**Screw-cap cryogenic vial, large size**

**Who needs it, and why**
- Biobanks and cell laboratories freeze samples too large for their small vials.
- It is used once, in gloves, with one hand free for the cap.

**Goals**
- Freeze at least 3 mL of watery sample, with the level readable in steps of 0.2 mL or finer.
- Open in two thirds of a turn at most, with no more than 0.15 N m.
- Keep sample off surfaces that gloves touch.
- Admit pipettes of 8 mm diameter.
- Stand unaided on a level bench.

**Must fit**
- Round holes of 12.7 to 13.8 mm, and 9 × 9 boxes at 14.2 mm pitch. Capped height: 75 mm at most.
- Our bench rack, which must stop the vial turning. Each socket has five radial slots, 72° apart and 1.6 mm wide, inside a 12 mm circle. The ribs between them are 5 mm high at that circle and fall toward the middle at 45°.
- Our colour disc, 10.3 mm across and 0.8 mm thick, pressed into the top by the user.

**Loads and environment**
- Vapour above liquid nitrogen (-196 °C); autoclave at 121 °C with the cap loose.
- No leak at 95 kPa pressure difference, as air transport requires.
- Survives closing at 0.25 N m.
- Wiped outside with 70% ethanol or bleach.
- Sold sterile, irradiated in its bag.

**Business**
- 2,000,000 a year.
- A cheap consumable: cost matters greatly.
- Empty mass 4 g at most, as it all becomes clinical waste.

**Shop and suppliers**
- Clean-room plastics firm with blow and injection moulding, extrusion, rubber pressing, printing and assembly; outside toolmakers, sterilisers, and suppliers of seals, labels and film.

---

## What the hole and the ice leave

The narrowest hole is 12.7 mm, so I set barrel and cap at 12.5 mm where they meet; below, the barrel tapers to 11.9 mm. The height limit is 75 mm; I use 73.

Water grows by about 9% as it freezes. The closed vial holds about 4.35 mL: 66.5 mm² of bore × 63.75 mm gives 4.24 mL, and the bottom and mouth add the rest. Four millilitres would become 4.36 mL of ice and fill it completely. So 4 mL is the liquid size, and the top mark for freezing is 3.5 mL. That becomes 3.82 mL, and the trapped air rises to about 0.85/0.53 × 273/293 = 1.5 bar absolute. The top mark also lies about 1 mm below the barrel's shoulder, so the cap does not hide it.

At 95 kPa the cap is lifted by 0.095 × π/4 × 9.55² = 7 N. Careless closing at 0.25 N m is the worst load on the thread.

## Where thread, seal and turn come from

| Choice | Option | Verdict |
|---|---|---|
| Thread | Inside the mouth | Sample wets it, and a solid plug 7 mm long would take 0.48 mL from a 9.3 mm bore |
| | Outside, cap wider than the barrel | Saves resin, but the cap's edge catches on the hole on the way in |
| | **Outside, cap flush with a stepped neck** | Thread stays dry, sides stay smooth |
| Seal | Silicone ring | Goes hard above -196 °C, and is another piece to buy and fit |
| | **Thin lip on the cap, same resin as the tube** | Shrinks with its seat; no extra piece |
| Turn | One start, 1.8 mm lead | A full turn for 1.8 mm of lift: too much |
| | **Two starts, 3.6 mm lead** | 1.8 mm in half a turn, with an even pull |

## Sharing 1.6 mm between two walls

A flush cap leaves (12.5 - 9.3)/2 = 1.6 mm a side for everything. The neck wall gets 0.55 mm, the thread space 0.45 mm and the skirt 0.6 mm. The bore below cannot be wider than the mouth, or its core could not leave. The barrel wall is therefore 1.4 to 1.6 mm. That costs about 50.4 mm² × 52.9 mm × 0.905 mg/mm³ = 2.4 g, which the 4 g limit allows.

## A lip that still presses when cold

The lip hangs 2.3 mm from the roof and is about 0.4 mm thick down to its bead, thinner than the neck, so it takes most of the squeeze. Its rounded bead measures 9.54 mm and runs in a seat of 9.30 mm: 0.24 mm of interference on the diameter. With lip and seat each 0.1 mm loose, 0.04 mm remains. Below the bead the lip tapers by 14° to lead into a mouth opened to 9.55 mm. Its root, at 9.2 mm, stays clear of the seat. Pressure inside the vial pushes the lip outward and helps it.

The roof then lands on the rim, which is both stop and second seal. The skirt stays 0.3 mm above the shoulder so that it cannot land first.

## Half a turn that does not creep open

The bead sits 1.8 mm below the rim, so half a turn brings it up to the mouth. The neck's ridges are each 165° long between tapered ends. The lead angle is atan(3.6/(π × 10.9)) = 6°, below the 11° or more of friction angle that I expect for polypropylene on itself, so the thread locks.

The loaded flanks slope only 15°, which keeps the pull from spreading the thin skirt. They overlap by 0.265 mm a side. With friction of 0.2 and no lip drag, 250 N mm pulls with 250/(5.44 × tan 17.7° + 0.2 × 4.9) = 92 N. Over 31 × 0.265 = 8.2 mm² that is 11 MPa.

Above its thread the cap has a thick plain band, 0.1 mm a side clear of the neck. It backs the neck at the seal. Twenty-four grooves, up to 0.3 mm deep, give gloved fingers their grip and leave at least 0.6 mm of wall behind them.

## A foot for the slots

Five fins on an 11.7 mm circle drop into the rack's slots. They are 1.45 mm thick at the top and thinner below. At 0.25 N m each takes about 250/(5 × 5) = 10 N. The tube's bottom is a rounded 45° cone, which gathers the last of the sample and clears the rack's ribs.

## A scale that leaves the mould

There are 31 ticks, from 0.5 to 3.5 mL in steps of 0.1 mL, about 1.5 mm apart. Each is placed by the volume of the tapered bore below it. They are sunk 0.04 mm, so that white ink lies flush and is not rubbed by box holes. Their 25° ramps let the barrel strip from a one-piece cavity.

## Making two million pairs

Blow moulding would leave the bore uncontrolled, and bore and seat are what the scale and seal depend on. Both pieces are injection moulded in many-cavity tools. Medical polypropylene bears the autoclave, ethanol and bleach, and shows the level through the wall.

| Piece | Material | Process | What it asks |
|---|---|---|---|
| Tube | Medical PP, natural | Injection moulding, then corona treatment and screen print | Taper outside; polished core for the nearly straight bore; two short splits at the neck only |
| Cap | Medical PP, natural | Injection moulding, unscrewing core | Grooves open toward the top; thread that runs on into the plain band; band bored no wider than the crests |

The tube is gated under each fin, so melt rises evenly round the core; the tip, where five flows meet, needs a vent. The splits draw the tube off its core by the shoulder, so nothing pushes on the rim. The cap is gated at its skirt's edge. Nothing is bought in for the vial; the colour disc is sold apart.

## From mould to bag

1. Mould, cool and inspect both pieces; print the tube.
2. Stand the tube in a nest that holds its fins.
3. Lower the cap and turn it half a turn with a torque-limited chuck.
4. Check height, leak-test samples, bag and irradiate.

## Check against the brief

| Target | Verdict |
|---|---|
| Freeze 3 mL | Met: 3.5 mL |
| Steps of 0.2 mL | Spacing met: 0.1 mL; white ink on the milky wall is not yet shown to be readable, and may have to be darker |
| Two thirds of a turn | Met: about half |
| Opening at 0.15 N m | Estimate 0.11 N m after closing at 0.19 N m and some relaxation. After 0.25 N m, before any relaxation, (250 - 95)/2.72 = 57 N of pull gives 57 × 1.52 + 80 for lip drag = 167 N mm: missed. The lip's drag must come down to about 30 N mm before release, then be tested |
| Sample off touched surfaces | Met if the lip seals: it meets only the bore, the roof and the lip as far as its bead |
| 8 mm pipettes | Met: bore at least 9.1 mm above the bottom cone |
| Stands on a bench | Met, but tips at about atan(4.5/37) = 7° |
| 12.7 mm holes, 9 × 9 boxes | Met: 12.5 mm, under 12.6 mm with the cap pushed to one side |
| 75 mm height | Met: 73 mm |
| Bench rack | Met: fins 1.45 mm at most in 1.6 mm slots |
| Colour disc | Fits a 10.3 mm recess; grip to be tested |
| -196 to 121 °C, wiping, irradiation | To be tested, in a radiation-stabilised grade of PP, still to be chosen |
| 95 kPa | To be tested |
| Closing at 0.25 N m | To be tested |
| 4 g | Met: 3.3 g |
| Cheap | Not costed |

These weak spots remain:
- With lip and seat each 0.1 mm tight, the squeeze is 0.44 mm on 9.5 mm, and the lip will take some set. This stays open: if the set lip leaks at 95 kPa, the tolerances must be narrowed.
- The cap's melt flows meet opposite its gate, right through the lip, so first shots need leak tests; if that line leaks, the gate must move to the middle of the roof.
- The vial does not enter card grids with 12 to 12.25 mm cells.
- The scale has no numerals and the barrel no writing patch: users count from the long ticks and must mark the vial themselves.

design.py (build123d, millimetres) builds the pieces and their assembly, and ends with product, the parts list, where each made piece names the folder of its shop programs. Its other words: bodies: what moves as one, the first standing still; joints: a tree, each at 0 in the pose drawn; holds_by: the pair that keeps a setting, or hand, or load; stops: copies that meet at the end of a range; order: each copy with the way it comes from, and how far; show: about six seconds of the product at work; comes_out: pulls right out; tube: a soft hose that may be pinched shut; yearly: how many are made in a year; spec: the ratings, loads, sizes and flows of such a product; lead: screwed in along its way.

FILE: design.py
"""Cryogenic vial, 4 mL: a tube on a star foot, and a flush half-turn cap with a lip seal."""
from math import ceil, pi, radians, tan

from build123d import *


HEIGHT = 73
EDGE_R = 0.15

# Barrel and its 45 degree bottom
SHOULDER_Z = 58.7
BARREL_LOW_D, BARREL_TOP_D = 11.9, 12.5  # cryovial: for holes of 12.7 to 13.8; 9 x 9 boxes, and 10 x 10 only at a pitch of 12.9
TIP_D, TIP_Z, HEEL_R = 3, 1.4, 2.5
BORE_LOW_D, BORE_TOP_D = 9.1, 9.3  # one slight, polished taper; its top is the seat of the seal
WELL_Z, WELL_R = 1.7, 3  # apex and rounding of the inside cone

# Star foot: it locks in a matching rack; on a bare bench the vial tips at about 7 degrees
FINS, FIN_ANGLE = 5, -99
FIN_D, FIN_H, FIN_T = 11.7, 6.8, 1.45
FIN_DRAFT, FIN_EDGE_R = 1, 0.3
ARCH_D, ARCH_SLOPE = 7, 50  # the room between the fins, under the tip

# engraved just deep enough to hold their white ink flush with the wall
FILL = 3500  # the top mark, and the most that may be frozen: the rest of the nominal 4 mL is room for the ice
LONG_TICKS = range(500, FILL + 1, 500)
SHORT_TICKS = [volume for volume in range(LONG_TICKS[0], FILL, 100) if volume not in LONG_TICKS]
TICK_W, TICK_DEPTH, TICK_FLANK = 0.5, 0.04, 25  # shallow and ramped: the barrel strips from a one-piece cavity, with no seam
TICK_ANGLE, SHORT_ARC, LONG_ARC = -111, 20, 69

# Neck and seal: a bead on the cap's thin lip slides into the straight seat, and then the roof clamps the rim
RIM_Z = 70.8
NECK_D, NECK_ROOT_R, SEAL_EDGE_R = 10.4, 0.5, 0.1
MOUTH_D, MOUTH_H = 9.55, 0.8
LIP_H, LIP_T, LIP_FLARE = 2.3, 0.4, 5  # thinner than the neck, so that the lip takes most of the squeeze
LIP_ROOT_D, LIP_TIP_D = 9.2, 9.3  # the stiff root stays clear of the seat, and the tip leads into the mouth
BEAD_DEPTH, BEAD_R = 1.8, 0.5
LIP_SQUEEZE = 0.25  # on the diameter: it still presses with lip and seat each 0.1 off

# The maker's own thread: right hand, two starts, half a turn long on the neck and all the way up the skirt
PITCH, STARTS, OPEN_TURN = 1.8, 2, 180
LEAD = PITCH * STARTS
THREAD_Z, THREAD_ANGLE = 61, 150  # where the loaded flanks begin
NECK_ARC, CAP_ARC, RUN_OUT = 165, 560, 20  # the cap's thread ends inside its plain band
RIDGE_W, LOAD_FLANK, BACK_FLANK = 0.75, 15, 45  # a buttress, whose pull hardly spreads the skirt
NECK_CREST_D, FLANK_PLAY, THREAD_SUNK = 11.15, 0.02, 0.1

# Cap; heights are from the edge of its skirt
CAP_Z = SHOULDER_Z + 0.3  # the rim seats before the skirt lands
CAP_D, CAP_H = BARREL_TOP_D, HEIGHT - CAP_Z
ROOF_Z = RIM_Z - CAP_Z
SKIRT_BORE_D = 11.3  # straight, as its core unscrews
BAND_Z, BAND_D = 6.8, 10.6  # the thick plain band starts below the grip grooves and backs the neck at the seal
CAP_CREST_D = BAND_D + 0.02  # the core's tip, which forms the band, leaves through the crests
GRIP_Z, GRIP_TOP_Z, GRIP_TOP_D = 7.3, 11.7, 12.4
CROWN_Z, CROWN_LOW_D, CROWN_TOP_D = 12, 11.75, 11.25
RECESS_D, RECESS_DEPTH, RECESS_DRAFT = 10.3, 1.3, 2  # its smooth wall grips the colour disc, which is sold apart
STEP_D, STEP_DEPTH, STEP_DRAFT = 8.4, 0.3, 15  # the floor sinks inside the ring on which the disc rests
GROOVE_PAIRS, GROOVE_ANGLES = 12, (-78, -66)
GROOVE_W, GROOVE_FLOOR_D, GROOVE_DRAFT = 0.75, 11.8, 0.6


def slope(degrees):
    return tan(radians(degrees))


def corners(sketch, *points):
    return [sketch.vertices().sort_by_distance(point)[0] for point in points]


def thread(root_d, crest_d, z, arc):
    """All starts of a thread whose loaded flank rises from z; each end runs out to a point in the wall."""
    side = 1 if crest_d > root_d else -1  # the neck's ridge is loaded from below, the cap's from above
    middle, crest, back = (NECK_CREST_D + CAP_CREST_D) / 4, crest_d / 2, root_d / 2 - side * THREAD_SUNK
    with BuildPart() as ridge:
        with BuildSketch(Plane.XZ):
            Polygon(*[(r, (r - middle) * slope(LOAD_FLANK)) for r in (back, crest)],
                    *[(r, side * RIDGE_W - (r - middle) * slope(BACK_FLANK)) for r in (crest, back)], align=None)
        helix, steps = Helix(LEAD, LEAD * arc / 360, back), ceil(arc / 180)  # half a turn at most in each
        sweep(path=Wire([helix.trim(n / steps, (n + 1) / steps) for n in range(steps)]), is_frenet=True)
        for end, turn in zip(ridge.faces().filter_by(GeomType.PLANE).sort_by(Axis.Z), (-RUN_OUT, arc + RUN_OUT)):
            loft([end, Vertex(Vector(back, 0, LEAD * turn / 360).rotate(Axis.Z, turn))])
    return [Pos(Z=z) * Rot(Z=THREAD_ANGLE + 360 * n / STARTS) * ridge.part for n in range(STARTS)]


def sample_room():
    """The bore and its rounded cone, up to the mouth."""
    apex, heel = (0, WELL_Z), (BORE_LOW_D / 2, WELL_Z + BORE_LOW_D / 2)
    with BuildPart() as room:
        with BuildSketch(Plane.XZ) as section:
            Polygon(apex, heel, (BORE_TOP_D / 2, RIM_Z - MOUTH_H), (0, RIM_Z - MOUTH_H), align=None)
            mirror(about=Plane.YZ)
            fillet(corners(section, apex, heel), WELL_R)
            split(bisect_by=Plane.YZ)
        revolve(axis=Axis.Z)
    return room.part


def level(volume, full):
    """The height to which that volume fills the tapered bore, which holds full up to the mouth."""
    taper = (BORE_TOP_D - BORE_LOW_D) / 2 / (RIM_Z - MOUTH_H - WELL_Z - BORE_LOW_D / 2)
    r = ((BORE_TOP_D / 2) ** 3 - 3 * taper * (full - volume) / pi) ** (1 / 3)
    return RIM_Z - MOUTH_H - (BORE_TOP_D / 2 - r) / taper


def make_tube():
    heel_r, heel_z = BARREL_LOW_D / 2, TIP_Z + (BARREL_LOW_D - TIP_D) / 2
    wall_taper = (BARREL_TOP_D / 2 - heel_r) / (SHOULDER_Z - heel_z)
    bottom = [(TIP_D / 2, TIP_Z), (heel_r, heel_z)]
    neck = [(BARREL_TOP_D / 2, SHOULDER_Z), (NECK_D / 2, SHOULDER_Z), (NECK_D / 2, RIM_Z)]
    room = sample_room()
    with BuildPart() as tube:
        # Star foot
        with BuildSketch(Plane.XY.offset(FIN_H)):
            with PolarLocations(TIP_D / 2, FINS, FIN_ANGLE):
                Rectangle((FIN_D - TIP_D) / 2, FIN_T, align=(Align.MIN, Align.CENTER))
        extrude(amount=-FIN_H, taper=FIN_DRAFT)
        Cone(ARCH_D / 2, 0, ARCH_D / 2 * slope(ARCH_SLOPE), align=(Align.CENTER, Align.CENTER, Align.MIN), mode=Mode.SUBTRACT)
        fillet(tube.edges().group_by(Axis.Z)[0], FIN_EDGE_R)

        # Bottom, barrel and neck
        with BuildSketch(Plane.XZ) as section:
            Polygon((0, TIP_Z), *bottom, *neck, (0, RIM_Z), align=None)
            fillet(corners(section, *bottom), HEEL_R)
            for corner, radius in zip(neck, (EDGE_R, NECK_ROOT_R, SEAL_EDGE_R)):
                fillet(corners(section, corner), radius)
        revolve(axis=Axis.Z)

        # Bore and lead-in
        add(room, mode=Mode.SUBTRACT)
        with BuildSketch(Plane.XZ):
            Polygon((0, RIM_Z - MOUTH_H), (BORE_TOP_D / 2, RIM_Z - MOUTH_H), (MOUTH_D / 2, RIM_Z), (0, RIM_Z), align=None)
        revolve(axis=Axis.Z, mode=Mode.SUBTRACT)

        # Ticks, each at the level of its volume
        for volumes, arc in ((SHORT_TICKS, SHORT_ARC), (LONG_TICKS, LONG_ARC)):
            levels = [level(volume, room.volume) for volume in volumes]
            with BuildSketch(Plane.XZ.rotated((0, 0, TICK_ANGLE))):
                with Locations([(heel_r + wall_taper * (z - heel_z), z) for z in levels]):
                    Trapezoid(TICK_W + 2 * TICK_DEPTH / slope(TICK_FLANK), 2 * TICK_DEPTH, TICK_FLANK, rotation=90)
            revolve(axis=-Axis.Z, revolution_arc=arc, mode=Mode.SUBTRACT)

        add(thread(NECK_D, NECK_CREST_D, THREAD_Z, NECK_ARC))
    return tube.part


def make_cap():
    edge, crown, band = (SKIRT_BORE_D / 2, 0), (CROWN_TOP_D / 2, CAP_H), (BAND_D / 2, ROOF_Z)
    step_z = BAND_Z - (SKIRT_BORE_D - BAND_D) / 2
    lip_bore_r, lip_z = LIP_ROOT_D / 2 - LIP_T, ROOF_Z - LIP_H
    roots = [(lip_bore_r, ROOF_Z), (LIP_ROOT_D / 2, ROOF_Z)]
    tips = [(lip_bore_r + LIP_H * slope(LIP_FLARE), lip_z), (LIP_TIP_D / 2, lip_z)]
    bead = ((BORE_TOP_D + LIP_SQUEEZE) / 2, ROOF_Z - BEAD_DEPTH)
    with BuildPart() as cap:
        # Skirt, grip band and crown outside; roof, lip, plain band and skirt inside
        with BuildSketch(Plane.XZ) as section:
            Polygon(edge, (CAP_D / 2, 0), (GRIP_TOP_D / 2, GRIP_TOP_Z), (CROWN_LOW_D / 2, CROWN_Z), crown, (0, CAP_H),
                    (0, ROOF_Z), roots[0], *tips, bead, roots[1], band, (BAND_D / 2, BAND_Z), (SKIRT_BORE_D / 2, step_z), align=None)
            fillet(corners(section, edge, crown, band, *roots), EDGE_R)
            fillet(corners(section, *tips), SEAL_EDGE_R)
            fillet(corners(section, bead), BEAD_R)
        revolve(axis=Axis.Z)

        # Recess for the maker's colour disc, and the ring step in its floor
        for z, d, depth, draft in ((CAP_H, RECESS_D, RECESS_DEPTH, RECESS_DRAFT), (CAP_H - RECESS_DEPTH, STEP_D, STEP_DEPTH, STEP_DRAFT)):
            with BuildSketch(Plane.XY.offset(z)):
                Circle(d / 2)
            extrude(amount=-depth, taper=draft, mode=Mode.SUBTRACT)
            fillet(cap.edges(Select.LAST).filter_by(GeomType.CIRCLE).sort_by(Axis.Z)[0], EDGE_R)

        # Grip grooves in pairs, which leave wide and narrow ribs in turn
        with BuildSketch(Plane.XY.offset(CROWN_Z)):
            for angle in GROOVE_ANGLES:
                with PolarLocations(GROOVE_FLOOR_D / 2, GROOVE_PAIRS, angle):
                    Rectangle(GROOVE_W, GROOVE_W, align=(Align.MIN, Align.CENTER))
        extrude(amount=GRIP_Z - CROWN_Z, taper=GROOVE_DRAFT, mode=Mode.SUBTRACT)

        # The thread bears under the neck's, and runs on into the plain band so that its core can unscrew
        add(thread(SKIRT_BORE_D, CAP_CREST_D, THREAD_Z - CAP_Z - FLANK_PLAY, CAP_ARC))
    return cap.part


if __name__ == "__main__":
    assembly = Compound(children=[
        Location((0, 0, 0)) * make_tube(),  # Tube-1
        Location((0, 0, CAP_Z)) * make_cap(),  # Cap-1
    ])

SEAL = ["Cap-1", "Tube-1"]
RISE = LEAD * OPEN_TURN / 360
LIFT = ROOF_Z - RISE + 1  # from the end of the thread until the skirt is clear of the rim
PINCH = {"grip": "Cap-1", "at": [GRIP_TOP_D / 2, 0, CAP_Z + (GRIP_Z + GRIP_TOP_Z) / 2], "source": "worked"}
TWIST = {"joint": "twist", "hold": "Tube-1", "by": [SEAL], **PINCH}
CAP_N, FULL_N = 0.004, 0.07  # weights of the cap and of the vial filled to its top mark
SEATED = 360 * (BEAD_DEPTH - MOUTH_H) / LEAD  # the turn over which the bead stays in its seat

product = {
    "name": "Cryogenic vial, 4 mL, external thread",
    "yearly": 2000000,
    "pieces": {  # one natural, unpigmented resin: milky in the tube's thick wall, see-through in the cap's thin one
        "Tube": {"folder": "tube", "material": "PP medical", "finish": "translucent white plastic"},
        "Cap": {"folder": "cap", "material": "PP medical", "finish": "clear"},
    },
    "bodies": {"tube": ["Tube-1"], "cap": ["Cap-1"]},
    "joints": [{"name": "twist", "type": "screw", "on": "tube", "moves": "cap", "at": [0, 0, RIM_Z], "axis": [0, 0, 1],
                "pitch": LEAD, "range": [0, OPEN_TURN], "comes_out": True, "holds_by": SEAL}],  # lip friction and a self-locking thread
    "stops": [{"joint": "twist", "at": 0, "between": SEAL}],  # the roof on the rim
    "order": [{"put": ["Tube-1"]},
              {"put": ["Cap-1"], "path": [[0, 0, RISE], [0, 0, LIFT]], "lead": LEAD, "at": [0, 0, RIM_Z]}],
    "show": [{"move": {"twist": OPEN_TURN}, "seconds": 3}, {"move": {"twist": 0}, "seconds": 3}],
    "spec": {
        "size": [BARREL_TOP_D, BARREL_TOP_D, HEIGHT], "grams": 3.3, "fill_ml": FILL / 1000,
        "mates": [["Tube-1", "cryovial"]],
        # Autoclaved with the cap loose, and stored in the vapour above liquid nitrogen only
        "wetted": SEAL, "meets": ["water", "ethanol", "bleach", "autoclave"], "range_c": [-196, 121], "bar": 0.95,
        "loads": [{"in": "Tube-1", "bar": 0.95}, {"joint": "twist", "newton_metres": 0.25}],
        "acts": [
            {"act": "tube from hole", "mate": "cryovial hole", "from": 0, "to": HEIGHT, "by": [], **PINCH,
             "curve": [[0, FULL_N], [HEIGHT, FULL_N]]},
            {"act": "seat foot in rack", "mate": "star-foot rack", "from": FIN_H, "to": 0, "by": ["fins on the rack's ribs"], **PINCH,
             "curve": [[FIN_H, 0.5], [FIN_H - 1, -FULL_N], [0.2, -FULL_N], [0, 1]]},
            {"act": "screw cap open", "from": 0, "to": OPEN_TURN, **TWIST,
             "curve": [[0, 0], [2, 110], [10, 80], [SEATED, 75], [OPEN_TURN, 1]]},
            {"act": "lift cap off", "mate": "cryovial neck", "from": 0, "to": LIFT, "hold": "Tube-1", "by": [], **PINCH,
             "curve": [[0, CAP_N], [LIFT, CAP_N]]},
            {"act": "put cap on", "mate": "cryovial neck", "from": LIFT, "to": 0, "hold": "Tube-1", "by": [], **PINCH,
             "curve": [[LIFT, -CAP_N], [0, -CAP_N]]},
            {"act": "screw cap close", "from": OPEN_TURN, "to": 0, **TWIST,
             "curve": [[OPEN_TURN, 1], [SEATED, 105], [SEATED - 15, 90], [5, 95], [0, 190]]},
        ],
    },
}
